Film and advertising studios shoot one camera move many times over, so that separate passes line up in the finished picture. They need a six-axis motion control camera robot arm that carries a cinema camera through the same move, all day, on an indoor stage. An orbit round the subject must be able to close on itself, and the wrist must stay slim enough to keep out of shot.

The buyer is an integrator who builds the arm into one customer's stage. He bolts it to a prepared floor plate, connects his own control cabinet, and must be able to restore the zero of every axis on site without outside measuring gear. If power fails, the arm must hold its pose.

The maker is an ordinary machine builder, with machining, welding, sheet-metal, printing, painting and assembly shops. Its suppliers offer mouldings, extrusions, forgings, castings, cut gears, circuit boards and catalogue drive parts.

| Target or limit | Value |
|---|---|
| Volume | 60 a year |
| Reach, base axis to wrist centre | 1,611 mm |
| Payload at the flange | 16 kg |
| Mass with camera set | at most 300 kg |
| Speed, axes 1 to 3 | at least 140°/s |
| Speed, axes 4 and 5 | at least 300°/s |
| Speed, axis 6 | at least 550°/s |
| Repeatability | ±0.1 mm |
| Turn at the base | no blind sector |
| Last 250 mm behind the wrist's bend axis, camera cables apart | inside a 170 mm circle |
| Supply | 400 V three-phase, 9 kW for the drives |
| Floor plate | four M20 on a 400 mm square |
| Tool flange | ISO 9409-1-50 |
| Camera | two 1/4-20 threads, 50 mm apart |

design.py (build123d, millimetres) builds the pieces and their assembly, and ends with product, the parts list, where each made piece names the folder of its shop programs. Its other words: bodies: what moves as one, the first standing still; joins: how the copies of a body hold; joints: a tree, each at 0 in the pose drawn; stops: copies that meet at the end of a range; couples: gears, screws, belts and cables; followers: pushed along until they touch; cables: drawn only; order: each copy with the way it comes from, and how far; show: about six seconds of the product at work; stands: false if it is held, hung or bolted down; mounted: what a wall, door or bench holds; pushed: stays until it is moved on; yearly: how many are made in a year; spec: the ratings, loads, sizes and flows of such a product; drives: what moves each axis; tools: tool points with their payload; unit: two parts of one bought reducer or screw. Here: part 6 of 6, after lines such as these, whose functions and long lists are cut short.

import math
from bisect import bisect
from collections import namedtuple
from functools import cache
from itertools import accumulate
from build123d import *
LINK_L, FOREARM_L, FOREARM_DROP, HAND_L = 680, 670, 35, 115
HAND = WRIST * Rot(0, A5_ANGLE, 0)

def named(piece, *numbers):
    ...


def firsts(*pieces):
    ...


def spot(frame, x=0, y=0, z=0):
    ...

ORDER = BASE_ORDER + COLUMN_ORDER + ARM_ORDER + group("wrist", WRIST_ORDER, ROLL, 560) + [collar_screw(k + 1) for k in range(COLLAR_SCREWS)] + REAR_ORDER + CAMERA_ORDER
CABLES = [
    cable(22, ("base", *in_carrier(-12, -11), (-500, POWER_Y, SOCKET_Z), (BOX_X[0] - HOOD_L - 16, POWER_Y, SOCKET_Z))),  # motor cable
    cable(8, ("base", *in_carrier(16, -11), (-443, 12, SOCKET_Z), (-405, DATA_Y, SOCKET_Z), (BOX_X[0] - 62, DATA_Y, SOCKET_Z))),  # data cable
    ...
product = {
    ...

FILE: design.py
    "couples": [
        {"follows": "A1 rotor", "drive": "A1", "ratio": 120, "between": firsts("Main reducer short input gear", "Main reducer carrier"), "unit": True},
        {"follows": "A2 rotor", "drive": "A2", "ratio": 121, "between": ["Main reducer input gear-1", "Main reducer carrier-2"], "unit": True},
        {"follows": "A3 rotor", "drive": "A3", "ratio": -126, "between": firsts("Elbow reducer input gear", "Elbow reducer carrier"), "unit": True},
        {"follows": "outer tube", "drive": "A4", "ratio": -80, "between": firsts("Roll unit input", "Roll unit output"), "unit": True},
        {"follows": "A4 rotor", "drive": "outer tube", "between": firsts("Motor pulley", "Outer tube pulley"), "belt": "Motor belt-1"},
        {"follows": "bend input", "drive": "A5", "ratio": -100, "between": firsts("Bend wave generator", "Bend flexspline"), "unit": True},
        {"follows": "far cross shaft", "drive": "bend input", "between": named("Wrist pulley", 1, 4), "belt": "Far belt-1"},
        {"follows": "middle tube", "drive": "far cross shaft", "ratio": 0.5, "between": firsts("Bevel wheel", "Bevel pinion")},
        {"follows": "A5 rotor", "drive": "middle tube", "between": ["Motor pulley-2", "Middle tube pulley-1"], "belt": "Motor belt-2"},
        {"follows": "flange input", "drive": "A6", "ratio": -50, "between": firsts("Flange wave generator", "Flange flexspline"), "unit": True},
        {"follows": "axis shaft", "drive": "flange input", "ratio": 1, "between": named("Mitre gear", 2, 3)},
        {"follows": "near cross shaft", "drive": "axis shaft", "between": named("Wrist pulley", 2, 3), "belt": "Near belt-1"},
        {"follows": "centre shaft", "drive": "near cross shaft", "ratio": -1, "between": named("Mitre gear", 4, 1)},
        # The rollers run on the belts' backs, so they turn the other way; no belt is crossed
        {"follows": "far roller", "drive": "far cross shaft", "between": firsts("Roller outer", "Wrist pulley"), "belt": "Far belt-1", "crossed": True},
        {"follows": "near roller", "drive": "near cross shaft", "between": ["Roller outer-2", "Wrist pulley-2"], "belt": "Near belt-1", "crossed": True}],
    "drives": [  # the motor through its gearing at 80% (wrist 65%), or the reducer's rating where that is less
        {"joint": "A1", "by": firsts("Main motor stator", "Main motor rotor"), "rated": 860, "peak": 2400, "speed": 156, "brake": True},
        {"joint": "A2", "by": ["Main motor stator-2", "Main motor rotor-2"], "rated": 870, "peak": 2400, "speed": 156, "brake": True},
        {"joint": "A3", "by": firsts("Elbow motor stator", "Elbow motor rotor"), "rated": 410, "peak": 1000, "speed": 156, "brake": True},
        {"joint": "A4", "by": firsts("Wrist motor stator", "Wrist motor rotor"), "rated": 63, "peak": 137, "speed": 330, "brake": True},
        {"joint": "A5", "by": ["Wrist motor stator-2", "Wrist motor rotor-2"], "rated": 52, "peak": 107, "speed": 330, "brake": True, "with": "A4"},
        {"joint": "A6", "by": ["Wrist motor stator-3", "Wrist motor rotor-3"], "rated": 21, "peak": 44, "speed": 615, "brake": True, "with": "A4"}],  # A6's motor turns with A5 too
    "tools": [{"on": "Tool flange-1", "at": spot(HAND, HAND_L), "payload_kg": 16}],
    "cables": CABLES,
    "order": ORDER,
    "stands": False,
    "mounted": ["Base frame-1"],
    "show": [
        {"move": {"A2": 32, "A3": -8, "A5": -24}, "seconds": 1.3},
        {"move": {"A1": -70, "A6": -70}, "seconds": 1.4},
        {"move": {"A1": 45, "A2": -12, "A3": -42, "A5": 54, "A6": 45}, "seconds": 1.8},
        {"move": {"A3": -70, "A4": 60, "A5": -80, "A6": -60}, "seconds": 1.2},
        {"move": {"A1": 0, "A2": 0, "A3": 0, "A4": 0, "A5": 0, "A6": 0}, "seconds": 1.4}],
    "spec": {"grams": 248000, "volts": 400, "watts": 9000,  # the bare arm's 235 kg, with camera, mount, carrier and tray
             "mates": [["Tool flange-1", "PCD 50"]]},
}
